We make end-of-line packing machines and sell them through dealers. Their customers, mostly small food packers, still stack cartons by hand and ask for a column palletizing robot.

1. Volume: 200 a year. Works cost without control cabinet: 18,000 euros at most.
2. It takes two cartons at a time from above and can set them down singly. Cartons measure 520 × 310 mm, are 150 to 250 mm high and weigh up to 15 kg. Rated payload: 65 kg, gripper included.
3. Pace: twelve cartons a minute.
4. Two pallets, 1,200 mm deep and 1,000 mm wide, have their centres 1,600 mm left and right of the column's centre and 900 mm in front of it. The gripper's centre must reach to within 150 mm of every pallet edge. Cartons arrive on the centre line, 2,500 mm in front, on a conveyor 700 mm high that starts at 1,900 mm.
5. Pallets are 150 mm high. Finished loads stand 1,850 mm high, pallet included, and cartons must pass over their neighbours.
6. Nothing higher than 3,800 mm. Footing within 900 × 900 mm, bolted to concrete. Mass at most 1,200 kg, for the dealers' lifting gear.
7. Supply: 380 V three-phase, 8 kW; air at 6 bar.
8. Customers fit grippers of their own, on an ISO 9409-1-100-6-M8 flange.
9. In a stop or power cut no axis may sink and no carton may fall.
10. The air carries carton dust. Dealers' fitters change worn parts on site with hand tools.
11. We are a plate-work and machining shop. Tools bought for this machine may cost 15,000 euros in all. We have no machine for brushing edges, so that is bench labour.

# The design

**What the pallets ask of the arm**

1. **Reach.** I put the arm's first axis 540 mm in front of the column's centre. The farthest pallet point is then √(1,950² + 810²) = 2,112 mm away and the nearest 1,250 mm. Links of 900 and 1,450 mm reach 2,350 mm, and fold to 925 mm with the elbow at 142°. The pallets need at most 121° there.

2. **Height.** The lowest carton top is at 300 mm. A 250 mm carton passing over a finished load puts the cups at 2,100 mm plus clearance. A stroke of 2,100 mm carries them from 257 to 2,357 mm.

3. **Loads.** I estimate the carriage at 104 kg, the upper arm at 86 and the forearm at 57. Accelerating upward at 2.5 m/s², the payload weighs 65 × 12.3 = 800 N. Stretched out, payload and links tilt the shoulder with 2.8 kN m at rest and 3.5 kN m in that acceleration.

**Keeping gravity off the swinging joints**

4. **Layout.** A tilting arm would hold 65 × 9.81 × 2.35 = 1.5 kN m at its shoulder for the payload alone. A gantry needs posts round both pallets. I choose a carriage on a column with two level links, so only the lift works against weight.

5. **Forearm shape.** It hangs under the upper arm and rises 205 mm toward the wrist. A straight one would hang the cups that much lower, with useless travel near the floor and a taller column for the same load. Its root stays 46 mm above the cup plane, screw heads included, so it clears the layer being built.

**A lift that neither sinks nor whirls**

6. **Counterweight.** Carriage, arm and payload weigh 312 × 9.81 = 3.06 kN. A 3 kW servo gives 19 N m × 2π / 0.04 m × 0.9 = 2.69 kN continuously. Eight steel slabs of 280 × 210 × 50 mm, 185 kg, leave 1.25 kN. They cost less than a larger drive. Two 8 mm ropes carry them over 226 mm sheaves.

7. **Screw, not belt.** A broken belt would part the carriage from the motor's brake. A 40 × 40 ball screw stands directly under the motor and turns at 1,200 rpm for 800 mm/s. Over 2,460 mm between fixed ends, with a 34.5 mm root, it whirls at 9.55 × 4.73² / 2.46² × 44.2 = 1,560 rpm; 80% of that is 1,248. A foot that only guided the screw would cost a third and fail. So two angular-contact bearings clamp the lower end, and shims set a pretension.

8. **Guides.** Two size 35 rails carry four blocks, 450 mm apart in height. The stretched arm puts 4.5 kN m / 0.45 m / 2 = 5 kN on each, and the shoulder's peak torque up to 2,957 N m / 0.25 m / 2 = 6 kN more; they are rated at 50 kN.

9. **Column.** Two folded shells of 5 mm S235 form a closed 380 mm box. Carriage and stretched arm bend it with 4.3 kN m at rest, which tilts it by 0.3 mrad at 2.5 m height, under 1 mm at the gripper. Ribs back the rails. The base is 800 mm square with eight M20 anchors, since the stretched arm could tip a free-standing column when the lift starts upward.

**Joints and links**

10. **Drives.**

| Axis | Motor, ratio | Rated / peak | Need |
|---|---|---|---|
| Shoulder | 2 kW, 129:1 | 986 / 2,957 N m | about 560 kg m² stretched: 1.8 rad/s² at rated torque |
| Elbow | 1.5 kW, 101:1 | 579 / 1,736 N m | about 180 kg m²: 3.2 rad/s² |
| Wrist | 750 W, 50:1 | 108 / 323 N m | 65 kg over 1.04 m, 6.4 kg m²: 17 rad/s² |

Cycloidal reducers carry the two links on their own bearings, which saves separate joint bearings. Catalogues give about 3.9 kN m of tilt for the shoulder's size and 2.1 for the elbow's, which sees 1.7.

11. **Links.** Castings would stiffen well, but patterns would eat the tooling money. The upper arm is a welded box, 250 × 114 mm, of 5 mm plate; a 220 mm tube ties its lower flange to its deck, so both skins carry the moment. The forearm is a 170 mm wide box of 4 mm plate. With its slim neck's section all along, it would sag 800 × 1,450³ / (3 × 210,000 × 3.18 million) = 1.2 mm.

12. **End stops.** A sleeved 36 mm pin of S355 meets blocks 3° past the range. Peak shoulder torque bends it with 2,957 / 0.215 × 0.067 = 0.9 kN m; it gives way at 35.8³ / 6 × 345 = 2.6 kN m. It is meant to absorb a crash by bending and is then changed. At 120°/s the stretched arm brings 560 × 2.09² / 2 = 1.2 kJ, a bend of 1.2 / 2.6 = 0.46 rad; a trial must show that the pin doesn't snap, or it has to be thicker. The wrist has no stop; air and signals cross it in a rotary union.

**Holding cartons without current**

13. **Gripper.** Each zone has 50 cups of 40 mm. At 0.6 bar they could hold 50 × 61 N = 3 kN against 185 N for an accelerating carton, which leaves room for leaky board. The bodies are sawn from a three-chamber aluminium extrusion, whose die is the main tool we buy. Welded boxes would need leak-tight seams on every piece.

14. **Stops and cuts.** All four motors have spring brakes. The ejector valves are open without current, and the ejectors have non-return valves.

**Lines, dust and service**

15. Coded sockets sit on a plate at the column's foot. Cables climb in a duct; the lift motor's go on to the head, and the arm's cross to a chain and follow hoses along the links. The chain's lines plug in at both ends and are changed as a set. Pleated bellows cover rails and screw. For a rope change the counterweight stands on two M12 rods pushed through the column's side walls, with the carriage on its buffers.

**Making**

- Plates and covers: laser-cut and folded, so 200 a year need no dies. Welded frames are stress-relieved, then milled at their seats.
- Rail pads: sawn bar with 3 mm to mill, because welding bends the wall.
- Axles, posts, adapters and the tool flange: turned. Steady, shoes and end caps: milled.
- Gripper box: nylon powder printing, without a mould. Gaskets: die-cut.
- Edges: broken only on pieces that hands meet. Small pieces are tumbled, the base, top and gripper plates are chamfered with a mill, and other large ones take bench brushing.
- Bought: servos, reducers, rails, screw, bearings, chain, bellows, cups and valves.

**Assembly**

1. Weld column, carriage and links; mill and paint.
2. Fit rails, guards, buffers, steady and lower bellows.
3. Lower in the counterweight, then carriage and screw; add the upper bellows.
4. Set the top plate on its dowels; fit ropes, sheaves, screw support and motor.
5. Raise the carriage and fit shims, bearings and lock nut from below.
6. Add shoulder, upper arm, elbow, forearm, wrist and gripper.
7. Fit chain and cables, close the covers and set the arm's encoders with pins.

**Check against the brief**

- 1, cost: not costed. Counterweight, welded links and the absence of casting patterns serve it.
- 2, payload: lift drive met at 65 kg, 1.25 of 2.69 kN at rest; fatigue of the links' welds is still to be worked out, as is the tilt when the brakes stop the lift in a power cut; shoulder tilt, 3.5 of about 3.9 kN m, and the wrist bearing's load are to be confirmed by the suppliers. The gripper, about 26 kg, leaves 39 kg for 30 kg of cartons. Each zone has its own ejector and valve, so they can be set down singly.
- 3, pace: two cartons a cycle allow 10 s; to be tested.
- 4, reach: met, 2,350 mm for 2,112.
- 5, heights: met, 257 to 2,357 mm for 300 to 2,100.
- 6, size: met, 3,419 of 3,800 mm high, on 800 × 800 of 900 × 900 mm. Mass: budget 905 kg, but the pieces add up to nearer 1,030 of the 1,200 allowed; to be weighed.
- 7, supply: the motors total 7.25 kW, but not all at once; to be tested. Air: 6 bar leaves 1 bar for losses ahead of the regulator, set to 5; to be measured with both ejectors running.
- 8, flange: met in bolt circle, threads, recess, dowel and rim. At 135 mm across, the rim would be 10 mm wider than the standard's and couldn't centre a gripper, so it is turned to 125 over 10 mm on the gripper's side; the other 8 mm hold the notch for the wrist's setting pin. To use the rotary union, a customer's gripper needs an 80 mm neck.
- 9, holding: met for the axes, by their brakes: only the lift bears weight, at most 3.06 kN × 0.04 m / 2π = 19.5 N m without ropes, against 30 N m; missed for cartons. They are held as long as air arrives; if the compressor stops too, leakage decides how long, which is to be tested, and a carton can then fall on someone. Before release the robot needs an air receiver behind a non-return valve, large enough to feed both ejectors until the cartons are down, and a way to bring them down without mains power. Still to be worked out are how the lift is let down, how long that takes, and from it the receiver's size for the 2 × 135 = 270 l/min that the ejectors draw.
- 10, service: laid out for hand tools; to be tested. Dust: bellows shield the lift, but the ejectors draw it in through the cups, so each vacuum line needs a filter.
- 11, tooling: not costed; brushing the large blanks remains bench work.

Weak spots: the screw has only 48 rpm in hand, so its maker must confirm the root and the ends' stiffness. Folded fully toward the chain, a carton can touch it, so the controller bars that zone: the cartons' corners reach √(522² + 155²) = 545 mm from the wrist's axis, and it keeps that axis 600 mm from the chain, its housing and the column, whose back the folded arm can reach too. The model lacks the air receiver, the vacuum filters and the way to bring cartons down without mains power.

design.py (build123d, millimetres) builds the pieces and their assembly, and ends with product, the parts list, where each made piece names the folder of its shop programs. Part 1 of 5:

FILE: design.py
"""Column palletizer: a ball-screw lift, two level links, a turning wrist and a two-zone vacuum gripper."""
from collections import defaultdict
from functools import cache
from math import cos, pi, radians, sin, tan
from typing import NamedTuple

from build123d import *


class Thread(NamedTuple):
    d: float
    pitch: float
    core: float  # tap drill
    clear: float = 0  # clearance hole
    head: float = 0  # ISO 4762 head
    key: float = 0


class Servo(NamedTuple):
    watts: int
    torque: float  # N m rated; three times that at peak
    frame: float
    pilot: float
    circle: float
    bolt: Thread
    flange: float
    shaft: float
    stub: float
    length: float
    brake: float
    encoder: float
    grams: int


class Reducer(NamedTuple):
    ratio: int
    output: float
    body: float
    rim: float
    length: float
    rim_at: float  # from the output face
    rim_t: float
    circle: float
    bolt: Thread
    bolts: int
    bolt_length: float
    output_circle: float
    output_bolts: int
    housing: float
    motor_at: float  # from the output face
    tip: float  # of the input gear
    draw_screw: float
    grams: int


M3, M4, M5 = Thread(3, 0.5, 2.5, 3.4, 5.5, 2.5), Thread(4, 0.7, 3.3, 4.5, 7, 3), Thread(5, 0.8, 4.2, 5.5, 8.5, 4)
M6, M8, M10 = Thread(6, 1, 5, 6.6, 10, 5), Thread(8, 1.25, 6.8, 9, 13, 6), Thread(10, 1.5, 8.5, 11, 16, 8)
M12, M16, M20 = Thread(12, 1.75, 10.2, 13.5, 18, 10), Thread(16, 2, 14, 17.5), Thread(20, 2.5, 17.5, 22)
M8F, M10F = Thread(8, 1, 7, 8.5), Thread(10, 1, 9)
M25, M30, M32 = Thread(25, 1.5, 23.5), Thread(30, 1.5, 28.5), Thread(32, 1.5, 30.5)
CLINCH = {M4: (5.4, 7.9, 2), M5: (6.4, 8.7, 2), M6: (8.7, 11, 4)}  # self-clinching nuts: hole, body, height
G18, G14 = Thread(9.728, 0.907, 8.8), Thread(13.157, 1.337, 11.8)  # ISO 228 G1/8 and G1/4
PLAY, FINE_PLAY = 0.04, 0.02  # on the diameter of a pilot, and of one that centres an input gear (H7/h6); taken off the shaft
TIGHT = 0.02  # on the diameter of a hole that a bearing or dowel is pressed into
WELD_PLAY = 0.2  # on the diameter of a cut hole that a ring or pin is welded into
EDGE_BREAK = 0.3  # on cut edges that a hand meets: milled, or brushed on the cut blank; small pieces are tumbled instead

# Axes
CARRIAGE_Z, LIFT_RANGE = 1245, (-1100, 1000)
SWITCH_PAST, BUFFER_PAST = 10, 50  # the overtravel switches and the buffers are met so far past the lift's range
LIFT_ENDS = (LIFT_RANGE[0] - BUFFER_PAST, LIFT_RANGE[1] + BUFFER_PAST)
SHOULDER_Y, SHOULDER_Z = 540, 1575
UPPER_ARM = 900
FOREARM = 1450
SHOULDER_POSE, ELBOW_POSE, WRIST_POSE = -4, 118, -125  # from the stretched arm
SHOULDER_SWING, ELBOW_SWING, WRIST_SWING = 100, 142, 360
PAYLOAD = 65  # kg with the gripper

# Drives
LIFT_SERVO = Servo(3000, 19, 180, 114.3, 200, M12, 18, 35, 79, 215, 40, 40, 20000)
SHOULDER_SERVO = Servo(2000, 9.55, 130, 110, 145, M8, 12, 22, 55, 185, 32, 35, 9500)
ELBOW_SERVO = Servo(1500, 7.16, 130, 110, 145, M8, 12, 22, 55, 160, 32, 35, 7800)
WRIST_SERVO = Servo(750, 2.39, 80, 70, 90, M6, 8, 19, 35, 106, 26, 18, 2900)
SHOULDER_GEAR = Reducer(129, 204, 240, 280, 104, 35, 25, 260, M12, 12, 45, 165, 12, 284, 137, 24, 65, 26400)
ELBOW_GEAR = Reducer(101, 160, 190, 222, 84, 22, 20, 206, M8, 16, 35, 104, 8, 226, 177, 24, 100, 13100)
WRIST_GEAR = Reducer(50, 80, 110, 145, 112, 60, 24, 135, M5, 8, 35, 63, 6, 0, 112, 48, 30, 5500)
HOUSING_END, ADAPTER_T, ADAPTER_PILOT, ADAPTER_BOLTS = 162, 15, 10, 8
ADAPTER_FACE, MOTOR_WELL = HOUSING_END + ADAPTER_T, 190  # the shoulder's motor stands in a well, close to its reducer
SPIGOT, SPIGOT_L, SLEEVE, SEAL_D, SEAL_T, DOWEL, GREASE_AT = 60, 6, 40, 55, 8, 10, 80
RING_CORD, RING_GROOVE, RING_DEPTH, CASE_RING = 3, 4, 2.4, 10  # ISO 3601 cord, squeezed by a fifth

# Carriage
SLIDE_W, SLIDE_H, SLIDE_T, SLIDE_SEAT, LUG_Z = 354, 570, 20, 3, (-20, 60)
HEAD_T, HEAD_TONGUE, PLATE_T, SHELF_Y = 22, 102, 12, 325
CHEEK_X, CHEEK_Z, CHEEK_LEG = 171, (1380, 1710), 50  # the outer face; the root lies between the bellows
BUFFER_D, BUFFER_H, BUFFER_STUD = 50, 80, 12  # two take the 250 J of an overrun at full speed in 30 of their 35 mm of stroke
LOW_BUFFER, TOP_BUFFER, WEIGHT_BUFFER_X = (124, 365), (76, 245), 115  # under the shelf, over the head plate and under the counterweight
BELLOWS_Z, BELLOWS_Y, BELLOWS_W, BELLOWS_FOLDS, BELLOWS_LIP, BELLOWS_SCREW_X = (1375, 1715), (287, 312), 370, (52, 52), (310, 20), 60
PUMP_Y, PUMP_Z, PUMP_L, PUMP_PITCH, PUMP_TRAY, PUMP_SHEET = 380, 1370, 90, 90, 1240, 3
MANIFOLD_AT, LINE_HOLE, OIL_HOLE = (-115, 1620), (75, 1540), (345, 1480)

# Column
HALF, WALL_R = 190, 8
WALL, SEAM_Y = 5, 70
INSIDE = HALF - WALL
TOP = CARRIAGE_Z + SLIDE_H + HEAD_T + LIFT_ENDS[1] + BUFFER_H  # the top plate's underside
SHELL_TOP = TOP - 1  # the top plate lies on its milled seats only
BASE, BASE_T, BASE_Y, BASE_WINDOW, BASE_TONGUE = 800, 25, 50, 340, 60
ANCHOR_PITCH, LEVEL_PITCH, LEVEL_SCREW = 350, 290, 60
GUSSET_W, GUSSET_H, GUSSET_T, GUSSET_Y = 58, 400, 12, 150
RIB_Y, RIB_LEG, RIB_T, RIB_Z = 142, 75, 6, range(400, 2800, 450)
SENSOR_LANE, SENSOR_EXIT, SENSOR_EXIT_Y, SENSOR_ENTRY = (-181, 204), 9, 240, (-80, 50)
DUCT, DUCT_T, DUCT_Z, DUCT_L, SMALL_GROMMET = ((148, 110), (-4, -80)), 1.5, 250, 1340, 18  # x of its side and of its far edge, y of its front and of its knee
SEAT_T, SEAT_Y, SEAT_X, SEAT_DOWEL_X, LANE_DEPTH = 22, 163, (-155, -30, 30, 155), 100, 2
SHEET, SHEET_R = 2, 2
COVER_X, HATCH_W, HATCH_Z, HATCH_SCREWS = 168, 352, (2110, TOP - 35), (2138, 2520, TOP - 63)
FOOT_Y, FOOT_STEP, FOOT_TOP, FOOT_CHEEK_T = -238, (305, 350), 545, 20
FOOT_WALL_SCREWS, FOOT_FACE_SCREWS = (523, 368), (272, 60)
FOOT_WINDOW, FOOT_WINDOW_Z, BOARD_AT, BATTERY_AT, EARTH_AT = (200, 110, 30), 235, (-65, 110), (70, 110), (130, 160)
SOCKET_Y, SOCKET_Z, AIR_Z, SOCKET_H = -95, (540, 485, 430, 375), 325, 36
SIGNAL_Y, SOCKET_PLATE, SOCKET_PLATE_AT, SOCKET_RIM = -45, (120, 300, 6), (-73, 435), 16  # the second row of sockets, and the plate that carries both
GUARD_Y, GUARD_FLANGE, GUARD_SET = 300, 155, 2
GUARD_LIP, GUARD_L, GUARD_SCREWS = CHEEK_X + 3, (TOP - BASE_T - 12) / 2, (70, 735, 1400)
GUARD_Z = (BASE_T + 8, TOP - 2 - GUARD_L)
SENSOR_Y, HOME_Z, LIMIT_L = 274, (1562, 1733), 120
LIMIT_Z = (CARRIAGE_Z + LUG_Z[0] + LIFT_RANGE[0] - SWITCH_PAST, CARRIAGE_Z + LUG_Z[1] + LIFT_RANGE[1] + SWITCH_PAST)

# Lift
RAIL_X, RAIL_W, RAIL_H, RAIL_Z, RAIL_PITCH, RAIL_HOLES = 125, 34, 29, 60, 80, 36  # size 35 profile rail
RAIL_LENGTH = RAIL_PITCH * (RAIL_HOLES - 1) + 40
PAD_HOLES = 6  # each rail lies on a row of bars, butted and milled in line
PAD_L = PAD_HOLES * RAIL_PITCH
PAD_BAR, PAD_T, PAD_EDGE = (45, 25), 22, 8  # flat bar, milled down to the rail's seat beside a datum edge
RAIL_Y = HALF + PAD_T
BLOCK_W, BLOCK_L, BLOCK_H, BLOCK_PITCH, BLOCK_Z = 70, 112, 55, 50, (60, 510)
SLIDE_FRONT = RAIL_Y + BLOCK_H + SLIDE_T - SLIDE_SEAT
SCREW_Y, SCREW_D, LEAD, SCREW_END = 231, 40, 40, 25
NUT_D, NUT_L, NUT_FLANGE, NUT_T, NUT_CIRCLE = 63, 105, 93, 14, 78  # DIN 69051 nut with eight holes
STEADY_Z, STEADY_T, STEADY_X, STEADY_PITCH, STEADY_FOOT, STEADY_DOWEL, STEADY_DOWEL_X = 500, 50, 52, 26, 18, 6, 27
STEADY_PAD, STEADY_PAD_L, STEADY_PAD_W = 9, 180, 60  # 12 mm flat bar, milled with the rail pads; it stiffens the wall between them
STEADY_LIP, STEADY_THROAT, STEADY_SHIM = 5, 46, (35, SCREW_END, 2)  # the shims are DIN 988 rings
STEADY_COVER_W, STEADY_COVER_T, STEADY_COVER_PITCH, STEADY_COVER_GAP, STEADY_COVER_PLAY = 60, 8, 45, 0.5, 0.3
STEADY_NUT, STEADY_NUT_SLOT = (38, 32, 10.5), (5, 2)  # GUK M25 x 1.5: outside, face and height; a slot's width and depth
TOP_T, TOP_FRONT, LOCK_RODS = 25, 345, ((-160, -120), (-160, -90))
EYE_BOLTS, EYE_STUD = ((-150, -20), (150, 305)), 24  # under the hood, on either side of the folded robot's centre of mass
ENTRY_AT, ENTRY_D, ENTRY, ENTRY_CABLES = (145, -110), 40, (50, 70, 17), ((14, -7), (6, 8))  # the hole passes the lift motor's plugs; each cable's size and place
THRUST_D, THRUST_CIRCLE, THRUST_Z, THRUST_SEAT, THRUST_LANE = 75, 95, (-32, 30), 19, 100  # FK30 support unit
DECK = TOP + TOP_T
THRUST_FACE = DECK - LANE_DEPTH
WEB_T, WEB_H, WEB_Y, MOTOR_PLATE_T = 25, 157, 105, 15
MOTOR_BOLT = LIFT_SERVO.circle / 2 * cos(pi / 4)
WEB_X = MOTOR_BOLT - WEB_T / 2
LIFT_MOTOR_Z = DECK + WEB_H + MOTOR_PLATE_T
ROPE, ROPE_HOLE, ROPE_GROOVE, ROPE_Y, WEIGHT_Y = 8, 24, 9, 258, 32
ROPE_STUD, ROPE_SET, ROPE_END = 36, 16, 60  # the studs stand out so far, to share the load between the ropes
SHEAVE, SHEAVE_Y, SHEAVE_W, SHEAVE_Z, SHEAVE_RIM = ROPE_Y - WEIGHT_Y, (ROPE_Y + WEIGHT_Y) / 2, 24, DECK + 123, 6
SHEAVE_HOLES, CIRCLIP = (25, 150, 12), (55, 2, 2.15)  # DIN 472 for a 52 bore: groove, ring and groove width
SHEAVE_BEARING, STEADY_BEARING = (25, 52, 15, 33.6), (SCREW_END, 52, 15, 36)  # 6205 and 7205 B: bore, outside, width, land
AXLE_CAP = (32, M10.clear, 10)
SHEAVE_FLOOR, AXLE_COLLAR = (SHEAVE_W - SHEAVE_BEARING[2]) / 2, RAIL_X - SHEAVE_BEARING[2] / 2 - WEB_X - WEB_T
HOOD_TOP, HOOD_SCREWS = SHEAVE_Z + SHEAVE / 2 + SHEAVE_RIM + ROPE / 2, (-130, 50, 230)  # half a rope above the sheaves, the hood keeps the ropes in their grooves
SLAB, SLABS, TIE_X = (280, 210, 50), 8, 60
WEIGHT_Z = BASE_T + BUFFER_H + LIFT_ENDS[1]  # it lands on its buffers as the carriage meets the upper ones
GUIDE, GUIDE_Z, SHOE, SHOE_PITCH, SHOE_SLEEVE = (25, 12), 60, (64, 40, 38), 40, (11, 8.4, 28)
SHOE_PLAY = (0.5, 2)  # on each flank of a welded guide, and at its tip
# The shoes' screws come out through two ports in each side wall. For ropes and transport the counterweight stands on two rods pushed through them, with the carriage on its buffers
PORT_D, PORT_Z, LOCK_ROD = 16, WEIGHT_Z - LIFT_ENDS[0] - 9, 420

# Cable chain
CHAIN_X, CHAIN_W, CHAIN_T, CHAIN_LINK = 304, 105, 50, 50
CHAIN_Y, CHAIN_R, CHAIN_LOOP, CHAIN_ENDS = 177, 100, 758, (1850, 1422)
CHAIN_END_T, CHAIN_END_H, CHAIN_PITCH = 8, 70, 70
HOUSING_X, HOUSING_Y, HOUSING_Z = 364, -56, (1727, TOP - 10)
HOUSING_SCREWS, EXIT, EXIT_AT, CHAIN_WALL_T = (1800, 2350, 2900), (44, 130, 20), (-31, 2120), 3
CHAIN_WALL_Y = CHAIN_Y - CHAIN_R + CHAIN_T / 2 + CHAIN_END_T
BRACKET_Y = CHAIN_WALL_Y + 2 * CHAIN_R
BRACKET_Z, BRACKET_T = (1345, 1503), 4
COUPLER, COUPLER_X, COUPLER_UP, COUPLER_PLUG = (56, 70, 58), 224, 23, (90, 66, 48)  # the socket beside each chain end, and the plug over it
BRACKET_HOLE_Z = 1405

# Arm
UPPER_W, UPPER_T, PROUD = 250, 5, 4  # tubes stand proud of the skins for their fillet welds
UPPER_H = HOUSING_END - ELBOW_GEAR.rim_at - ELBOW_GEAR.rim_t - 6  # the elbow's housing stands proud for its weld
FLANGE_T, HUB, UPPER_RIB, UPPER_HOSES, UPPER_GROMMET = 22, (220, 8), 780, (285, 625), (735, -62)
HUB_HATCH, UPPER_HATCH, UPPER_HATCH_X = HUB[0] - HUB[1] - 18, 140, 455
UPPER_EARTH, NOSE_EARTH = (UPPER_HATCH_X, 45), (-75, 50)
NOSE_CLAMP = (-62, 68)  # for the mill's fixture
STOP_R, STOP_D, STOP_IN, STOP_OUT, STOP_SOCKET, STOP_SLEEVE, OVERTRAVEL = 215, 36, 100, 90, 56, (56, 35, 50), 3
STOP_PLAY, STOP_BLOCK, STOP_EAR = 0.2, (74, 88, 20), 50
MASTER_PIN, SHOULDER_MASTER, ELBOW_MASTER = 8, 160, (140, 135)  # a pin through both links sets the encoder: at this radius and joint angle
FORE_W, FORE_T, ROOT_H = 170, 4, 125
ROOT_L, ROOT_T, ROOT_RIB = 205, 22, 92  # 25 mm plate, milled on top
SLOPE, NECK_TOP, NECK_UNDER, NOSE_TOP, NOSE_L, RAMP = 30, 174, 80, 140, 89, 48
TOP_BENDS, UNDER_BENDS = (570, 200, 350), (565, 300, 200)  # where the slope starts, its lower and upper radius
HAND_HOLE, FORE_HATCH, FORE_HOSE, FORE_GROMMET = (775, 150, 80), 126, 322, 1325
FRAME_X, FRAME_TUBE, FRAME_H, FRAME_FOOT, EYE = 1272, 30, 205, (50, 80, 6), (60, 25)
HOSE_END = -118  # the wrist's hose ends beside the forearm, on a wing of the frame's foot
HOSE, FITTING_H, GROMMET = 34, 65, 33  # the hoses are drawn without their fine corrugation

# Tool, down from the wrist reducer's output face
FACE_Z = NECK_UNDER - 3
TOOL_D, TOOL_T = 135, 18
TOOL_SPIGOT, WRIST_DOWEL, TOOL_SUNK = 40, 6, 12.5  # the reducer's face, ISO 9409-1-63-11-M6
PIN_HEAD, PIN_TAPER, PIN_LAND, PIN_WAIST, PIN_SHANK = 7, 4, 1, 5.2, (4, 6)  # the wrist's dowel is a DIN 6321 C diamond pin
WRIST_MASTER, NOSE_SEAT = 66, 150  # a 6 mm pin in the flange's notch and the nose's hole sets the wrist's encoder
ISO_CIRCLE, ISO_PILOT, ISO_DOWEL, ISO_RIM = 100, 63, 8, (125, 10)  # ISO 9409-1-100-6-M8; the flange is wider above this rim, for the setting pin's notch
NECK_L, NECK_D, NECK_RIM, NECK_CIRCLE, NECK_PILOT, NECK_BORE = 126, 80, (125, 14), 60, 40, 25
DECK_L, DECK_T = 640, 10
GRIP_W, GRIP_H, GRIP_L, GRIP_WALL, MODULE = 230, 58, 460, 5, 500
CAP_T, GASKET_T, GASKET_GAP = 18.3, 2, 1.7
WEB_AT, PORT_AT = 22.5, 45
CHANNEL, CHANNEL_AT = (80, 12, 3), 16  # two in each end cap lead the vacuum round the webs' ends
GRIP_SCREWS, GRIP_RIB, GRIP_BOSS = (180, 310), 98, 18  # the screws end in the ribs, short of the vacuum
CUP_D, CUP_H, CUP_GIVE, CUP_PITCH, CUP_ROWS = 40, 41, 0.8, (46, 45), (10, 5)
TEE_AT, RELIEF_AT, SWITCH_AT = (150, 8), (200, 55), (190, 20)
EJECTOR_AT, EJECTOR = ((165, -60), (200, -14)), (170, 44, 47)
VALVE_AT, VALVE, SOLENOID, SOLENOID_X = (235, 55), (90, 60, 42), (18, 24, 42), (0, 21)
REGULATOR_X, REGULATOR_PORT = 160, (38, 14, 50)
BOX_AT, BOX, BOX_WALL, BOX_BOSS, BOX_PITCH, RISER = (-215, 45), (134, 76, 65), 4, 14, 50, (80, 40, 3, 110)
# Air and signals cross the wrist in a rotary union round the neck; heights are from the gripper's plate
UNION_D, UNION_Z, UNION_TURN, UNION_STAY, UNION_PORT, UNION_LUG = 130, (4, 21, 67), 213, 76, (88, 13), 12
UNION_COLLAR, UNION_OUTLETS, FITTING = 120, {"air": 245, "signal": 180}, (16, 12)
BOARD, BOARD_HOLES = (110, 56, 1.6), (100, 46)
OUTPUTS, INPUTS = ("J2", "J3", "J4", "J5"), ("J6", "J7", "J8", "J9")
BOARD_PLUGS = {"J1": (0, -21), **{name: (10 * k - 39, 21) for k, name in enumerate(OUTPUTS)}, **{name: (12 * k + 2.5, 21) for k, name in enumerate(INPUTS)}}
CARTON = (520, 310, 220)

UP, DOWN, RIGHT, LEFT, AWAY, NEAR = (0, 0, 1), (0, 0, -1), (1, 0, 0), (-1, 0, 0), (0, 1, 0), (0, -1, 0)
SIDES = (-1, 1)
FLIP = Rot(180, 0, 0)
BELOW, ABOVE = (Align.CENTER, Align.CENTER, Align.MAX), (Align.CENTER, Align.CENTER, Align.MIN)
CUT = Mode.SUBTRACT


# ---------------------------------------------------------------- features
def facing(way, points):
    """Places whose z axis points out of the work, toward the drill or driver."""
    return [Location(Plane(point, z_dir=way)) for point in points]


def on_top(z, points):
    return [Pos(x, y, z) for x, y in points]


def ring_of(d, count, z=0, start=0):
    return [Rot(0, 0, start + 360 * k / count) * Pos(d / 2, 0, z) for k in range(count)]


def grid(length, width, x=0, y=0):
    return [(x + i * length / 2, y + j * width / 2) for i in SIDES for j in SIDES]


def raised(places, by):
    return [at * Pos(0, 0, by) for at in places]


def flipped(places):
    return [at * FLIP for at in places]


def within(frame, places):
    return [frame * at for at in places]


def outline(corners, plane=Plane.XY):
    """A closed sketch; a corner's third number is its radius."""
    with BuildSketch(plane) as sketch:
        Polygon(*[corner[:2] for corner in corners], align=None)
        for x, y, *radius in corners:
            if radius:
                fillet(sketch.vertices().sort_by_distance((x, y, 0))[0], radius[0])
    return sketch.sketch


def rectangle(length, width, radius=0, at=(0, 0), plane=Plane.XY):
    with BuildSketch(plane) as sketch:
        with Locations(at):
            RectangleRounded(length, width, radius) if radius else Rectangle(length, width)
    return sketch.sketch


def folded(path, t, radius, plane=Plane.XY):
    """Section of bent sheet that lies to the left of path. A point's third number is the radius of that face there."""
    ways = [(Vector(b[:2]) - Vector(a[:2])).normalized() for a, b in zip(path, path[1:])]
    near, far = [], []
    for point, before, after in zip(path, [ways[0], *ways], [*ways, ways[-1]]):
        other = Vector(point[:2]) + Vector(UP).cross(before + after) * (t / (1 + before.dot(after)))
        turn = round(before.cross(after).Z, 6)
        here = point[2] if len(point) > 2 else radius + t * (turn > 0)
        near.append((*point[:2], here) if turn else point[:2])
        far.append((other.X, other.Y, here - t if turn > 0 else here + t) if turn else (other.X, other.Y))
    return outline(near + far[::-1], plane)


def turned(profile, mode=Mode.ADD):
    revolve(outline(profile, Plane.XZ), Axis.Z, mode=mode)


def sleeve(outside, bore, z0, z1):
    return [(bore / 2, z0), (outside / 2, z0), (outside / 2, z1), (bore / 2, z1)]


def slab(x0, x1, y0, y1, z0, z1, mode=Mode.ADD):
    with Locations((x0, y0, z0)):
        Box(x1 - x0, y1 - y0, z1 - z0, align=Align.MIN, mode=mode)


def boss(places, d, height):
    with Locations(*places):
        Cylinder(d / 2, height, align=ABOVE)


def hexagon(across, z, height, mode=Mode.ADD):
    with BuildSketch(Plane.XY.offset(z)) as sketch:
        RegularPolygon(across / 2, 6, major_radius=False)
    extrude(sketch.sketch, height, mode=mode)


def drill(places, d, depth):
    with Locations(*places):
        Cylinder(d / 2, depth, align=BELOW, mode=CUT)


def tap(places, thread, depth):
    """Blind threads, drilled three pitches deeper."""
    drill(places, thread.d, depth)
    drill(places, thread.core, depth + 3 * thread.pitch)


def countersink(places, d, depth):
    with Locations(*places):
        Cone(d / 2 - depth, d / 2, depth, align=BELOW, mode=CUT)


def seat(at, d, depth):
    """A bored seat with its lead-in."""
    drill([at], d, depth)
    countersink([at], d + 2, 1)


def window(length, width, radius, at, plane, depth):
    extrude(rectangle(length, width, radius, at, plane), depth, both=True, mode=CUT)


def cut_edges(sheet, t):
    """The square edges along both faces of a sheet of thickness t, flat or folded."""
    normals = defaultdict(list)
    for face in sheet.faces():
        for edge in face.edges():
            normals[edge].append(face.normal_at(edge.center()))
    return ShapeList(edge for edge, ways in normals.items() if ways[0].dot(ways[-1]) < 0.5 and abs(edge.length - t) > 0.01)


# ---------------------------------------------------------------- column
def wall_holes(way, points):
    """Holes in the column's outer faces, by their place across the face and their height."""
    return facing(way, [(way[0] * HALF, across, z) if way[0] else (across, way[1] * HALF, z) for across, z in points])


hatch_holes = wall_holes(NEAR, [(s * COVER_X, z) for s in SIDES for z in HATCH_SCREWS])
foot_wall_holes = wall_holes(NEAR, [(s * COVER_X, z) for s in SIDES for z in FOOT_WALL_SCREWS])
foot_face_holes = facing(NEAR, [(s * (HALF - FOOT_CHEEK_T / 2), FOOT_Y, z) for s in SIDES for z in FOOT_FACE_SCREWS])
board_holes = wall_holes(NEAR, grid(*BOARD_HOLES, *BOARD_AT))
battery_holes = wall_holes(NEAR, [(BATTERY_AT[0] + s * 32, BATTERY_AT[1]) for s in SIDES])
earth_hole = wall_holes(NEAR, [EARTH_AT])
socket_plate_holes = wall_holes(RIGHT, [(SOCKET_PLATE_AT[0] + i * (SOCKET_PLATE[0] - SOCKET_RIM) / 2, SOCKET_PLATE_AT[1] + j * (SOCKET_PLATE[1] - SOCKET_RIM) / 2) for i in SIDES for j in (-1, 0, 1)])
power_holes = raised(wall_holes(RIGHT, [(SOCKET_Y, z) for z in SOCKET_Z]), SOCKET_PLATE[2])
signal_holes = raised(wall_holes(RIGHT, [(SIGNAL_Y, z) for z in (*SOCKET_Z, AIR_Z)]), SOCKET_PLATE[2])
air_hole = raised(wall_holes(RIGHT, [(SOCKET_Y, AIR_Z)]), SOCKET_PLATE[2])
SOCKET_FACE = Pos(HALF, *SOCKET_PLATE_AT) * Plane.YZ.location
weight_ports = [at for way in (LEFT, RIGHT) for at in wall_holes(way, [(WEIGHT_Y + s * SHOE_PITCH / 2, PORT_Z) for s in SIDES])]
cover_holes = wall_holes(RIGHT, [(HOUSING_Y - 18, z) for z in HOUSING_SCREWS])
chain_wall_holes = wall_holes(RIGHT, [(CHAIN_WALL_Y + 45, z) for z in HOUSING_SCREWS])
lip_holes = facing(RIGHT, [(HOUSING_X, CHAIN_WALL_Y + 17, z) for z in HOUSING_SCREWS])
guard_holes = {s: wall_holes(AWAY, [(s * (GUARD_FLANGE + 12), foot + z) for foot in GUARD_Z for z in GUARD_SCREWS]) for s in SIDES}
steady_holes = wall_holes(AWAY, grid(2 * STEADY_X, STEADY_PITCH, 0, STEADY_Z + STEADY_T / 2))
home_holes = wall_holes(LEFT, [(SENSOR_Y, z) for z in HOME_Z])
limit_noses = [Location(Plane((-HALF, SENSOR_Y, z), x_dir=way, z_dir=LEFT)) for z, way in zip(LIMIT_Z, (UP, DOWN))]
limit_holes = [Pos(x, 0, 0) for x in (25, 75)]
limit_nuts = [nose * hole for nose in limit_noses for hole in limit_holes]
LEAD_Z = (*HOME_Z, *(z - s * 50 for s, z in zip(SIDES, LIMIT_Z)))
sensor_exits = wall_holes(LEFT, [(SENSOR_EXIT_Y, z) for z in LEAD_Z])
sensor_entry = wall_holes(AWAY, [SENSOR_ENTRY])
anchor_holes = [(i * ANCHOR_PITCH, j * ANCHOR_PITCH) for i in (-1, 0, 1) for j in (-1, 0, 1) if i or j]
level_holes = on_top(BASE_T, grid(2 * LEVEL_PITCH, 2 * ANCHOR_PITCH))
weight_buffers = on_top(BASE_T, [(s * WEIGHT_BUFFER_X, WEIGHT_Y) for s in SIDES])
bellows_feet = [(s * BELLOWS_SCREW_X, BELLOWS_Y[1] + BELLOWS_LIP[1] / 2) for s in SIDES]
steady_dowels = [(s * STEADY_DOWEL_X, 0) for s in SIDES]
steady_cover_holes = flipped(on_top(0, grid(STEADY_COVER_PITCH, STEADY_COVER_PITCH)))


def make_base_plate():
    """Two tongues in its window carry the counterweight's buffers."""
    column = Pos(0, -BASE_Y, 0)
    with BuildPart() as plate:
        extrude(rectangle(BASE, BASE, 40), BASE_T)
        chamfer(plate.edges().group_by(Axis.Z)[-1], EDGE_BREAK)
        window(BASE_WINDOW, BASE_WINDOW, 40, (0, -BASE_Y), Plane.XY, BASE_T)
        for s in SIDES:
            extrude(rectangle(2 * BASE_TONGUE, BASE_TONGUE, 20, (s * (WEIGHT_BUFFER_X + BASE_TONGUE / 2), WEIGHT_Y - BASE_Y)), BASE_T)
        drill(on_top(BASE_T, anchor_holes), M20.clear, BASE_T)
        countersink(on_top(BASE_T, anchor_holes), M20.clear + 2 * EDGE_BREAK, EDGE_BREAK)
        drill(level_holes, M20.d, BASE_T)
        drill(within(column, weight_buffers), M10.d, BASE_T)
        tap(within(column, on_top(BASE_T, bellows_feet)), M5, 12)
    return plate.part


def make_back_shell(brushed=True):
    with BuildPart() as shell:
        extrude(folded([(-HALF, SEAM_Y), (-HALF, -HALF), (HALF, -HALF), (HALF, SEAM_Y)], WALL, WALL_R, Plane.XY.offset(BASE_T)), SHELL_TOP - BASE_T)
        back = Plane.XZ.offset(HALF)
        window(HATCH_W - 92, HATCH_Z[1] - HATCH_Z[0] - 140, 50, (0, sum(HATCH_Z) / 2), back, WALL)
        window(*FOOT_WINDOW, (0, FOOT_WINDOW_Z), back, WALL)
        window(*EXIT, EXIT_AT, Plane.YZ.offset(HALF), WALL)
        window(SOCKET_PLATE[0] - 2 * SOCKET_RIM, SOCKET_PLATE[1] - 2 * SOCKET_RIM, 15, SOCKET_PLATE_AT, Plane.YZ.offset(HALF), WALL)
        if brushed:
            chamfer(cut_edges(shell, WALL).filter_by_position(Axis.Y, -HALF, 0), EDGE_BREAK)  # the seams' edges go into their welds
        drill(weight_ports, PORT_D, WALL)
        for holes, thread in ((hatch_holes + foot_wall_holes + cover_holes + socket_plate_holes, M5), (board_holes, M3), (battery_holes, M4), (earth_hole, M6)):
            drill(holes, thread.d, WALL)
    return shell.part


def make_front_shell():
    with BuildPart() as shell:
        extrude(folded([(HALF, SEAM_Y), (HALF, HALF), (-HALF, HALF), (-HALF, SEAM_Y)], WALL, WALL_R, Plane.XY.offset(BASE_T)), SHELL_TOP - BASE_T)
        drill(guard_holes[-1] + guard_holes[1] + chain_wall_holes, M5.d, WALL)
        drill(steady_holes, M8.clear, WALL)
        drill(sensor_entry, SMALL_GROMMET, WALL)
    return shell.part


def make_cable_duct():
    """Two lengths shut the cables into the column's rear right corner, from below the sockets to the top, away from the counterweight."""
    (side, far), (front, knee) = DUCT
    with BuildPart() as duct:
        extrude(folded([(INSIDE, front), (side, front), (side, knee), (far, DUCT_T / 2 - INSIDE)], DUCT_T, DUCT_T), DUCT_L, dir=UP)
    return duct.part


def make_socket_plate():
    """Is wired on the bench, and goes on with its leads."""
    length, height, t = SOCKET_PLATE
    with BuildPart() as plate:
        extrude(rectangle(length, height, 6), t)
        for holes, d in ((raised(socket_plate_holes, t), M5.clear), (power_holes[:1], M32.d), (power_holes[1:] + signal_holes, M25.d), (air_hole, G14.d)):
            drill(within(SOCKET_FACE.inverse(), holes), d, t)
    return plate.part


def make_gusset(brushed=True):
    with BuildPart() as gusset:
        extrude(outline([(0, 0), (GUSSET_W, 0), (GUSSET_W, 15), (5, GUSSET_H), (0, GUSSET_H)]), GUSSET_T)
        if brushed:
            chamfer(cut_edges(gusset, GUSSET_T), EDGE_BREAK)
    return gusset.part


def make_column_rib():
    """Backs both rail pads; its corners clear the shell's bends."""
    depth, leg, corner = INSIDE - RIB_Y, INSIDE - RIB_LEG, WALL_R + 2
    half = [(INSIDE - corner, 0), (INSIDE, -corner), (INSIDE, -leg), (INSIDE - 15, -leg), (SLAB[0] / 2 + 5, -depth, 10)]
    with BuildPart() as rib:
        extrude(outline(half + [(-x, *rest) for x, *rest in half[::-1]]), RIB_T)
    return rib.part


def make_top_seat():
    depth, corner = INSIDE - RIB_Y, WALL_R + 2
    with BuildPart() as bar:
        extrude(outline([(-INSIDE, -depth), (INSIDE, -depth), (INSIDE, -corner), (INSIDE - corner, 0), (corner - INSIDE, 0), (-INSIDE, -corner)]), SEAT_T)
        drill(on_top(SEAT_T, [(x, SEAT_Y - INSIDE) for x in SEAT_X]), M12.d, SEAT_T)
        drill([Pos(SEAT_DOWEL_X, SEAT_Y - INSIDE, SEAT_T)], DOWEL - TIGHT, SEAT_T)
    return bar.part


def rail_holes(z):
    return [Pos(20 + k * RAIL_PITCH, 0, z) for k in range(RAIL_HOLES)]


def make_rail_pad():
    """The rail is pushed against the raised edge, which lies on the outer side."""
    edge = RAIL_W / 2 + PAD_EDGE
    with BuildPart() as pad:
        slab(-PAD_L / 2, PAD_L / 2, edge - PAD_BAR[0], edge, 0, PAD_BAR[1])
        slab(-PAD_L / 2, PAD_L / 2, edge - PAD_BAR[0], RAIL_W / 2, PAD_T, PAD_BAR[1], CUT)
        tap([Pos((k + 0.5) * RAIL_PITCH - PAD_L / 2, 0, PAD_T) for k in range(PAD_HOLES)], M8, 15)
    return pad.part


def make_steady_pad():
    with BuildPart() as pad:
        Box(STEADY_PAD_L, STEADY_PAD_W, STEADY_PAD, align=ABOVE)
        drill(on_top(STEADY_PAD, grid(2 * STEADY_X, STEADY_PITCH)), M8.d, STEADY_PAD)
        drill(on_top(STEADY_PAD, steady_dowels), STEADY_DOWEL - TIGHT, STEADY_PAD)
    return pad.part


def make_weight_guide():
    with BuildPart() as guide:
        Box(*GUIDE, SHELL_TOP - GUIDE_Z, align=ABOVE)
    return guide.part


def buffer_post_profile():
    height = SHELF_UNDER + LIFT_ENDS[0] - BUFFER_H - BASE_T
    return [(0, 0), (BUFFER_D / 2 - 1, 0), (BUFFER_D / 2, 1), (BUFFER_D / 2, height - 1), (BUFFER_D / 2 - 1, height), (0, height)]


def make_buffer_post():
    with BuildPart() as post:
        turned(buffer_post_profile())
        tap([Pos(0, 0, buffer_post_profile()[-1][1])], M10, 20)
    return post.part


def make_foot_cheek():
    depth = -HALF - FOOT_Y
    with BuildPart() as cheek:
        extrude(outline([(0, 0), (0, FOOT_STEP[1] - BASE_T - 6), (-depth, FOOT_STEP[0] - BASE_T - 3), (-depth, 0)]), FOOT_CHEEK_T)
        tap(facing(LEFT, [(-depth, z - BASE_T, FOOT_CHEEK_T / 2) for z in FOOT_FACE_SCREWS]), M5, 12)
    return cheek.part


def make_foot_cover(brushed=True):
    path = [(FOOT_Y, BASE_T + 2), (FOOT_Y, FOOT_STEP[0]), (-HALF, FOOT_STEP[1]), (-HALF, FOOT_TOP)]
    with BuildPart() as cover:
        extrude(folded(path, SHEET, SHEET_R, Plane.YZ), HALF, both=True)
        if brushed:
            chamfer(cut_edges(cover, SHEET), EDGE_BREAK)
        drill(raised(foot_wall_holes + foot_face_holes, SHEET), M5.clear, SHEET)
    return cover.part


def make_hatch_cover(brushed=True):
    middle = sum(HATCH_Z) / 2
    with BuildPart() as cover:
        extrude(rectangle(HATCH_W, HATCH_Z[1] - HATCH_Z[0], 3), SHEET)
        if brushed:
            chamfer(cut_edges(cover, SHEET), EDGE_BREAK)
        drill(on_top(SHEET, [(s * COVER_X, z - middle) for s in SIDES for z in HATCH_SCREWS]), M5.clear, SHEET)
    return cover.part


def make_guard(side, foot, brushed):
    """One of two lengths that close the lift's side, and guide the bellows on their lip; slots set the gap to the carriage. The left ones carry the lift's sensors."""
    path = [(side * x, y) for x, y in ((GUARD_FLANGE, HALF), (HALF, HALF), (HALF, GUARD_Y), (GUARD_LIP, GUARD_Y))][::side]
    with BuildPart() as guard:
        extrude(folded(path, SHEET, SHEET_R, Plane.XY.offset(foot)), GUARD_L)
        if brushed:
            chamfer(cut_edges(guard, SHEET), EDGE_BREAK)
        with BuildSketch(Plane.XZ.offset(-HALF)) as slots:
            with Locations([(at.position.X, at.position.Z) for at in guard_holes[side]]):
                SlotCenterToCenter(2 * GUARD_SET, M5.clear)
        extrude(slots.sketch, -SHEET, mode=CUT)
        if side < 0:
            drill(home_holes + limit_noses, M8F.clear, SHEET)
            drill(limit_nuts, CLINCH[M4][0], SHEET)
            drill(sensor_exits, SENSOR_EXIT, SHEET)
    return guard.part


def make_left_guard(brushed=True):
    return make_guard(-1, GUARD_Z[0], brushed)


def make_upper_guard(brushed=True):
    return make_guard(-1, GUARD_Z[1], brushed)


def make_right_guard(brushed=True):
    return make_guard(1, GUARD_Z[0], brushed)


def chain_end_holes(y, z):
    return facing(AWAY, [(CHAIN_X + s * CHAIN_PITCH / 2, y, z - CHAIN_END_H / 2) for s in SIDES])


coupler_threads = facing(AWAY, [(0, 0, z) for z in (12, 32)])
COUPLERS = {body: Pos(COUPLER_X, y, z + COUPLER_UP) for body, y, z in zip(("frame", "carriage"), (CHAIN_WALL_Y, BRACKET_Y), CHAIN_ENDS)}
coupler_holes = {body: within(at, raised(coupler_threads, t)) for (body, at), t in zip(COUPLERS.items(), (CHAIN_WALL_T, BRACKET_T))}


def make_chain_wall(brushed=True):
    path = [(HALF, CHAIN_WALL_Y + 60), (HALF, CHAIN_WALL_Y), (HOUSING_X, CHAIN_WALL_Y), (HOUSING_X, CHAIN_WALL_Y + 27)]
    with BuildPart() as wall:
        extrude(folded(path, CHAIN_WALL_T, CHAIN_WALL_T, Plane.XY.offset(HOUSING_Z[0])), HOUSING_Z[1] - HOUSING_Z[0])
        if brushed:
            chamfer(cut_edges(wall, CHAIN_WALL_T), EDGE_BREAK)
        drill(raised(chain_wall_holes, CHAIN_WALL_T), M5.clear, CHAIN_WALL_T)
        drill(chain_end_holes(CHAIN_WALL_Y + CHAIN_WALL_T, CHAIN_ENDS[0]) + coupler_holes["frame"], M6.clear, CHAIN_WALL_T)
        drill(lip_holes, CLINCH[M5][0], CHAIN_WALL_T)
    return wall.part


def make_chain_housing(brushed=True):
    path = [(HOUSING_X, CHAIN_WALL_Y + 27), (HOUSING_X, HOUSING_Y), (HALF, HOUSING_Y), (HALF, HOUSING_Y - 28)]
    with BuildPart() as housing:
        extrude(folded(path, SHEET, 2 * SHEET_R, Plane.XY.offset(HOUSING_Z[0])), HOUSING_Z[1] - HOUSING_Z[0])
        if brushed:
            chamfer(cut_edges(housing, SHEET), EDGE_BREAK)
        drill(raised(cover_holes + lip_holes, SHEET), M5.clear, SHEET)
    return housing.part


def make_housing_cap():
    length, width = HOUSING_X + SHEET - HALF, CHAIN_WALL_Y + 27 - HOUSING_Y + SHEET
    with BuildPart() as cap:
        extrude(outline([(1, 0, 2), (length, 0, 6), (length, width, 2), (1, width, 2)]), SHEET)
    return cap.part


# ---------------------------------------------------------------- head and counterweight
seat_screws = [(x, s * SEAT_Y) for s in SIDES for x in SEAT_X]
thrust_holes = ring_of(THRUST_CIRCLE, 4, start=45)
hood_holes = [at for s in SIDES for at in facing((s, 0, 0), [(s * HALF, y, TOP_T / 2) for y in HOOD_SCREWS])]
lift_dowels = [(s * MOTOR_BOLT, 0) for s in SIDES]
top_dowels = [(-s * SEAT_DOWEL_X, -s * SEAT_Y) for s in SIDES]
entry_holes = [Pos(0, s * (ENTRY[1] / 2 - 7), 0) for s in SIDES]
SEAT_LANE = RIB_Y - 4


def top_outline():
    with BuildSketch() as sketch:
        add(rectangle(2 * HALF, TOP_FRONT + HALF, 3, (0, (TOP_FRONT - HALF) / 2)))
        add(rectangle(160, 150, 30, (-35, -55)), mode=CUT)
        for at, d in ((ENTRY_AT, ENTRY_D), ((0, SCREW_Y), THRUST_D)):
            with Locations(at):
                Circle(d / 2, mode=CUT)
    return sketch.sketch


def make_top_plate():
    """Milled lanes lie on the column's seats and under the ball screw's bearing; two dowels keep that bearing over the rails."""
    rim = top_outline().face().outer_wire()
    with BuildPart() as plate:
        extrude(top_outline(), TOP_T)
        for near, far in ((-HALF, -SEAT_LANE), (SEAT_LANE, HALF)):
            slab(-HALF, HALF, near, far, 0, LANE_DEPTH, CUT)
        slab(-THRUST_LANE / 2, THRUST_LANE / 2, -HALF, TOP_FRONT, TOP_T - LANE_DEPTH, TOP_T, CUT)
        chamfer([edge for edge in plate.edges().filter_by(Plane.XY) if rim.distance_to((edge.center().X, edge.center().Y, 0)) < 0.01], EDGE_BREAK)
        seat(Pos(0, SCREW_Y, TOP_T - LANE_DEPTH), THRUST_D, TOP_T)
        drill(within(Pos(0, SCREW_Y, TOP_T), thrust_holes), M10.d, TOP_T)
        rope_holes = [(s * RAIL_X, y) for s in SIDES for y in (ROPE_Y, WEIGHT_Y)]
        for points, d in ((seat_screws, M12.clear), (top_dowels, DOWEL), (rope_holes, ROPE_HOLE), (EYE_BOLTS, M20.d), (LOCK_RODS, M12.d)):
            drill(on_top(TOP_T, points), d, TOP_T)
        tap(flipped(on_top(0, [(s * TOP_BUFFER[0], TOP_BUFFER[1]) for s in SIDES])), M10, 15)
        tap(hood_holes + flipped(on_top(0, bellows_feet)) + within(Pos(*ENTRY_AT, TOP_T), entry_holes), M5, 12)
    return plate.part


def make_motor_web():
    """Carries the lift motor on its top edge and a sheave axle in its side."""
    back, front = WEB_Y - SCREW_Y, LIFT_SERVO.frame / 2
    with BuildPart() as web:
        extrude(outline([(back - 60, 0), (front, 0), (front, WEB_H), (back, WEB_H)]), WEB_T)
        drill([Pos(SHEAVE_Y - SCREW_Y, SHEAVE_Z - DECK, WEB_T)], SHEAVE_BEARING[0], WEB_T)
        tap(facing(AWAY, [(s * MOTOR_BOLT, WEB_H, WEB_T / 2) for s in SIDES]), M12, 20)
        drill(facing(AWAY, [(0, WEB_H, WEB_T / 2)]), ISO_DOWEL - TIGHT, 14)
    return web.part


def make_motor_plate():
    with BuildPart() as plate:
        extrude(rectangle(LIFT_SERVO.frame, LIFT_SERVO.frame, 8), MOTOR_PLATE_T)
        seat(Pos(0, 0, MOTOR_PLATE_T), LIFT_SERVO.pilot, MOTOR_PLATE_T)
        drill(motor_holes(LIFT_SERVO, MOTOR_PLATE_T), M12.clear, MOTOR_PLATE_T)
        drill(on_top(MOTOR_PLATE_T, lift_dowels), ISO_DOWEL, MOTOR_PLATE_T)
    return plate.part


def sheave_profile():
    rim, bore, floor = SHEAVE / 2 + SHEAVE_RIM, (SHEAVE_BEARING[1] - TIGHT) / 2, SHEAVE_FLOOR
    return [(bore - 3, 0), (rim - 1, 0), (rim, 1), (rim, SHEAVE_W - 1), (rim - 1, SHEAVE_W), (bore + 0.5, SHEAVE_W), (bore, SHEAVE_W - 0.5), (bore, floor), (bore - 3, floor)]


def make_sheave():
    root = (SHEAVE - ROPE) / 2
    with BuildPart() as sheave:
        turned(sheave_profile())
        with BuildSketch(Plane.XZ):
            with Locations((root + 20, SHEAVE_W / 2)):
                SlotOverall(40, ROPE_GROOVE)
        revolve(axis=Axis.Z, mode=CUT)
        turned(sleeve(CIRCLIP[0], 0, SHEAVE_W - SHEAVE_FLOOR, SHEAVE_W - SHEAVE_FLOOR + CIRCLIP[2]), CUT)
        drill(ring_of(*SHEAVE_HOLES[1:], SHEAVE_W), SHEAVE_HOLES[0], SHEAVE_W)
    return sheave.part


def axle_profile():
    """Both journals end 0.5 short, so that one bolt through the axle clamps bearing and web against its collar."""
    bore, journal, collar, start, end = M10.clear / 2, (SHEAVE_BEARING[0] - PLAY) / 2, 16, 0.5 - WEB_T, AXLE_COLLAR + SHEAVE_BEARING[2] - 0.5
    return [(bore, start), (journal - 1, start), (journal, start + 1), (journal, 0), (collar, 0), (collar, AXLE_COLLAR), (journal, AXLE_COLLAR), (journal, end - 1), (journal - 1, end), (bore, end)]


def make_sheave_axle():
    with BuildPart() as axle:
        turned(axle_profile())
    return axle.part


def make_axle_cap():
    with BuildPart() as cap:
        turned(sleeve(*AXLE_CAP[:2], 0, AXLE_CAP[2]))
    return cap.part


PAIR_W = 2 * STEADY_BEARING[2]
PAIR_AT = STEADY_T - STEADY_LIP - PAIR_W  # from the steady's underside


def make_screw_steady():
    """The screw's second fixed end: two angular-contact bearings, back to back, are clamped under its lip, which takes the screw's pretension."""
    foot, nose, front = HALF + STEADY_PAD - SCREW_Y, 33, 30
    half = [(STEADY_X + 12, foot), (STEADY_X + 12, foot + STEADY_FOOT, 2), (nose, foot + STEADY_FOOT, 11), (nose, front, 12)]
    with BuildPart() as steady:
        extrude(outline(half + [(-x, *rest) for x, *rest in half[::-1]]), STEADY_T)
        drill([FLIP], STEADY_THROAT, STEADY_T)
        seat(FLIP, STEADY_BEARING[1], STEADY_T - STEADY_LIP)
        tap(steady_cover_holes, M5, 12)
        drill(facing(NEAR, [(x, foot, STEADY_T / 2) for x, _ in steady_dowels]), STEADY_DOWEL, 10)
        drill(facing(AWAY, [(x, foot + STEADY_FOOT, z) for x, z in grid(2 * STEADY_X, STEADY_PITCH, 0, STEADY_T / 2)]), M8.clear, STEADY_FOOT)
    return steady.part

def make_steady_cover():
    """Its spigot clamps the bearings' outer rings; the flange stays clear of the steady."""
    with BuildPart() as cover:
        extrude(rectangle(STEADY_COVER_W, STEADY_COVER_W, 6), STEADY_COVER_T)
        boss([Pos(0, 0, STEADY_COVER_T)], STEADY_BEARING[1] - STEADY_COVER_PLAY, STEADY_COVER_GAP + PAIR_AT)
        drill([FLIP], STEADY_THROAT, STEADY_T)
        drill(steady_cover_holes, M5.clear, STEADY_COVER_T)
    return cover.part


def make_hood(brushed=True):
    height = HOOD_TOP - TOP
    with BuildPart() as hood:
        extrude(folded([(-HALF, 2), (-HALF, height), (HALF, height), (HALF, 2)], SHEET, SHEET_R, Plane.XZ.offset(-TOP_FRONT)), TOP_FRONT + HALF)
        window(LIFT_SERVO.frame + 10, LIFT_SERVO.frame + 120, 10, (0, SCREW_Y - 55), Plane.XY.offset(height), SHEET)
        if brushed:
            chamfer(cut_edges(hood, SHEET), EDGE_BREAK)
        drill(raised(hood_holes, SHEET), M5.clear, SHEET)
    return hood.part


def make_hood_end(brushed=True):
    height = HOOD_TOP - DECK - 1
    with BuildPart() as end:
        extrude(outline([(-HALF, 0), (HALF, 0), (HALF, height, SHEET_R), (-HALF, height, SHEET_R)]), SHEET)
        if brushed:
            chamfer(cut_edges(end, SHEET), EDGE_BREAK)
    return end.part


tie_holes = on_top(SLAB[2], [(s * TIE_X, 0) for s in SIDES])
shoe_holes = [Pos(s * SHOE_PITCH / 2, 0, 0) for s in SIDES]
shoe_seats = [Location(Plane((s * SLAB[0] / 2, 0, SLAB[2] / 2), x_dir=AWAY, z_dir=(s, 0, 0))) for s in SIDES]


def make_weight_slab():
    with BuildPart() as weight:
        Box(*SLAB, align=ABOVE)
        drill(tie_holes, M16.clear, SLAB[2])
    return weight.part


def make_weight_end():
    with BuildPart() as weight:
        Box(*SLAB, align=ABOVE)
        drill(tie_holes, M16.clear, SLAB[2])
        tap(on_top(SLAB[2], [(s * RAIL_X, 0) for s in SIDES]), M12, 24)
        tap([at * hole for at in shoe_seats for hole in shoe_holes], M8, 16)
    return weight.part


SHOE_SLOT = (GUIDE[1] + 2 * SHOE_PLAY[0], SLAB[0] / 2 + SHOE[2] - (INSIDE - GUIDE[0]) + SHOE_PLAY[1])


def make_guide_shoe():
    with BuildPart() as shoe:
        Box(*SHOE, align=ABOVE)
        slab(-SHOE_SLOT[0] / 2, SHOE_SLOT[0] / 2, -SHOE[1], SHOE[1], SHOE[2] - SHOE_SLOT[1], SHOE[2], CUT)
        drill(raised(shoe_holes, SHOE[2]), SHOE_SLEEVE[0] + 0.1, SHOE[2])
        drill(raised(shoe_holes, SHOE[2]), M8.head + 2, SHOE[2] - SHOE_SLEEVE[2] + 0.1)  # the screws tighten on their sleeves
    return shoe.part


# ---------------------------------------------------------------- carriage
block_holes = [point for s in SIDES for z in BLOCK_Z for point in grid(BLOCK_PITCH, BLOCK_PITCH, s * RAIL_X, z)]
nut_holes = [Rot(0, 0, a + b) * Pos(NUT_CIRCLE / 2, 0, 0) for a in (0, 180) for b in (-45, -15, 15, 45)]
manifold_holes = [(MANIFOLD_AT[0], MANIFOLD_AT[1] - CARRIAGE_Z + s * 38) for s in SIDES]
pump_holes = [(PUMP_Y + s * PUMP_PITCH / 2, PUMP_Z + 70) for s in SIDES]
line_holes = [(s * LINE_HOLE[0], LINE_HOLE[1] - CARRIAGE_Z) for s in SIDES]
bellows_holes = [(s * BELLOWS_SCREW_X, z - CARRIAGE_Z - way * (BELLOWS_LIP[1] / 2 - 3)) for way, z in zip(SIDES, BELLOWS_Z) for s in SIDES]
SHELF_TOP = SHOULDER_Z - SHOULDER_GEAR.rim_at - SHOULDER_GEAR.rim_t
SHELF_UNDER = SHOULDER_Z - HOUSING_END
BLOCK_LANES = [(x - BLOCK_W / 2 - 4 + shift, x + BLOCK_W / 2 + shift) for x, shift in ((-RAIL_X, 0), (RAIL_X, 2))]  # the left blocks are pushed against their lane's inner edge
STOP_Y = SHOULDER_Y + STOP_R * cos(radians(SHOULDER_SWING + OVERTRAVEL)) - STOP_SLEEVE[0] / 2
clamping_holes = grid(120, SLIDE_H - 100, 0, SLIDE_H / 2)  # for the mill's fixture


def make_slide_plate():
    """The lug at the lower left corner trips the lift's sensors, and covers an overtravel switch to the end of the buffers' stroke."""
    half, (low, high) = SLIDE_W / 2, LUG_Z
    with BuildPart() as plate:
        extrude(outline([(-half - 6, low), (6 - half, low), (6 - half, 0), (half, 0), (half, SLIDE_H), (-half, SLIDE_H), (-half, high + 10), (-half - 6, high)]), SLIDE_T)
        for lane in BLOCK_LANES:
            slab(*lane, 0, SLIDE_H, SLIDE_T - SLIDE_SEAT, SLIDE_T, CUT)
        drill(on_top(SLIDE_T, block_holes), M8.clear, SLIDE_T)
        drill(flipped(on_top(0, block_holes)), M8.head + 2, 9)
        tap(flipped(on_top(0, manifold_holes + bellows_holes)), M5, 11)
        drill(on_top(SLIDE_T, line_holes), SMALL_GROMMET, SLIDE_T)
        drill(on_top(SLIDE_T, clamping_holes), M6.clear, SLIDE_T)
    return plate.part


def make_head_plate():
    """Takes the ball nut and the two ropes; its tongue meets the upper buffers with their whole face."""
    front, step, back = SLIDE_FRONT - SCREW_Y, RAIL_Y + RAIL_H + 2 - SCREW_Y, HALF + 4 - SCREW_Y
    half = [(SLIDE_W / 2, front), (SLIDE_W / 2, step, 3), (HEAD_TONGUE, step, 5), (HEAD_TONGUE, back, 10)]
    with BuildPart() as plate:
        extrude(outline(half + [(-x, *rest) for x, *rest in half[::-1]]), HEAD_T)
        seat(Pos(0, 0, HEAD_T), NUT_D, HEAD_T)
        drill(raised(nut_holes, HEAD_T), M8.d, HEAD_T)
        drill(on_top(HEAD_T, [(s * RAIL_X, ROPE_Y - SCREW_Y) for s in SIDES]), M12.d, HEAD_T)
    return plate.part


def make_cheek(brushed=True):
    """Its top edge steps down to pass under the upper arm."""
    foot, head = (z - CARRIAGE_Z for z in CHEEK_Z)
    top, under, nose, step = SHELF_TOP - CARRIAGE_Z, SHELF_UNDER - CARRIAGE_Z, SHOULDER_Y - SLIDE_FRONT, SHOULDER_Z - CARRIAGE_Z - 12
    with BuildPart() as cheek:
        extrude(outline([(0, foot), (3 * CHEEK_LEG, foot, 20), (nose, under - 10, 10), (nose, top), (3 * CHEEK_LEG, top, 20), (CHEEK_LEG, step, 15), (CHEEK_LEG, head, 10), (0, head)]), PLATE_T)
        if brushed:
            chamfer(cut_edges(cheek, PLATE_T), EDGE_BREAK)
        drill(on_top(PLATE_T, [(y - SLIDE_FRONT, z - CARRIAGE_Z) for y, z in pump_holes]), M6.d, PLATE_T)
        drill([Pos(OIL_HOLE[0] - SLIDE_FRONT, OIL_HOLE[1] - CARRIAGE_Z, PLATE_T)], SMALL_GROMMET, PLATE_T)
    return cheek.part


def make_stop_block():
    """Stands on a cheek, level with the upper shelf, and meets the shoulder's stop pin."""
    out, root, t = STOP_BLOCK
    with BuildPart() as block:
        extrude(outline([(0, 0), (0, -root), (out, -root / 4, 10), (out, 0, 3)]), t)
    return block.part


def make_shelf(brushed=True):
    """The lug on its nose takes the shoulder's mastering pin."""
    half = CHEEK_X - PLATE_T
    with BuildPart() as shelf:
        with BuildSketch():
            Circle(half)
            Rectangle(2 * half, SHOULDER_Y - SHELF_Y, align=(Align.CENTER, Align.MAX))
            Circle((SHOULDER_GEAR.housing + WELD_PLAY) / 2, mode=CUT)
            with Locations((0, SHOULDER_MASTER)):
                Circle(1.5 * MASTER_PIN)
        extrude(amount=PLATE_T)
        if brushed:
            chamfer(cut_edges(shelf, PLATE_T), EDGE_BREAK)
        drill([Pos(0, SHOULDER_MASTER, PLATE_T)], MASTER_PIN, PLATE_T)
    return shelf.part


bracket_hole = facing(AWAY, [(COUPLER_X, BRACKET_Y + BRACKET_T, BRACKET_HOLE_Z)])


def make_chain_bracket():
    """Carries the chain's moving end and the carriage's socket, and is folded over the chain's plug."""
    back, front, (low, top), hood = BRACKET_Y + BRACKET_T, BRACKET_Y - COUPLER[1] - 10, BRACKET_Z, COUPLER_X + COUPLER[0] / 2 + 2
    with BuildPart() as bracket:
        extrude(folded([(back, low), (back, top), (front, top), (front, CHAIN_ENDS[1] + 4)], BRACKET_T, BRACKET_T, Plane.YZ.offset(CHEEK_X)), HOUSING_X - CHEEK_X)
        slab(CHEEK_X, hood, front, BRACKET_Y, low, top, CUT)
        slab(CHEEK_X, hood, BRACKET_Y, back, top - 3 * BRACKET_T, top, CUT)
        slab(CHEEK_X, HALF + 6, BRACKET_Y, back, low, CHEEK_Z[0] + 5, CUT)
        drill(chain_end_holes(back, CHAIN_ENDS[1]) + coupler_holes["carriage"], M6.clear, BRACKET_T)
        drill(bracket_hole, GROMMET, BRACKET_T)
    return bracket.part


def make_pump_bracket():
    face = -CHEEK_X
    with BuildPart() as bracket:
        extrude(folded([(face - PUMP_SHEET - PUMP_L, PUMP_TRAY), (face, PUMP_TRAY), (face, PUMP_Z + 95)], PUMP_SHEET, PUMP_SHEET, Plane.XZ.offset(-PUMP_Y)), 55, both=True)
        drill(facing(RIGHT, [(face, *point) for point in pump_holes]), M6.clear, PUMP_SHEET)
    return bracket.part


# ---------------------------------------------------------------- shoulder and elbow
def motor_holes(servo, z=0):
    return ring_of(servo.circle, 4, z, 45)


def case_holes(gear, z=0):
    return ring_of(gear.circle, gear.bolts, z, 180 / gear.bolts)


def output_holes(gear, z=0):
    return ring_of(gear.output_circle, gear.output_bolts, z, 180 / gear.output_bolts)


def output_dowel(gear, z=0):
    return [Pos(gear.output_circle / 2, 0, z)]


def adapter_holes(gear, z=0):
    return ring_of(gear.circle, ADAPTER_BOLTS, z, 180 / ADAPTER_BOLTS)


def adapter_port(z=0):
    return [Pos(0, GREASE_AT, z)]


def ring_profile(outside, bore, height):
    """A ring with a lead-in at both ends of its bore."""
    inner, outer = bore / 2, outside / 2
    return [(inner + 1, 0), (outer, 0), (outer, height), (inner + 1, height), (inner, height - 1), (inner, 1)]


def make_gear_housing(gear):
    length = HOUSING_END - gear.rim_at - gear.rim_t
    with BuildPart() as housing:
        turned(ring_profile(gear.housing, gear.body, length))
        tap(flipped(case_holes(gear)), gear.bolt, gear.bolt_length - gear.rim_t + 3)
        tap(adapter_holes(gear, length), M8, 18)
        drill(ring_of(gear.circle, 4, length), M6.clear, length)  # for the mill's fixture
    return housing.part


def make_shoulder_housing():
    return make_gear_housing(SHOULDER_GEAR)


def make_elbow_housing():
    return make_gear_housing(ELBOW_GEAR)


def adapter_profile(gear):
    pilot, rim, motor, seal, face = (gear.body - FINE_PLAY) / 2, gear.housing / 2, ELBOW_SERVO.pilot / 2, SEAL_D / 2, gear.motor_at - HOUSING_END
    z, sunk = face - ADAPTER_T - ADAPTER_PILOT, gear.motor_at < ADAPTER_FACE
    nose = [(pilot - 2, z), (pilot - 1, z + 1)] if sunk else []
    well = [(MOTOR_WELL / 2 + 1, ADAPTER_T), (MOTOR_WELL / 2, ADAPTER_T - 1), (MOTOR_WELL / 2, face)] if sunk else []
    return [(seal + 1, z), *nose, (pilot - 1, -ADAPTER_PILOT), (pilot, 1 - ADAPTER_PILOT), (pilot, 0), (rim, 0), (rim, ADAPTER_T - 1), (rim - 1, ADAPTER_T), *well, (motor + 1, face), (motor, face - 1),
            (motor, face - 6), (SLEEVE / 2 + 3, face - 6), (SLEEVE / 2 + 3, z + SEAL_T), (seal, z + SEAL_T), (seal, z + 1)]
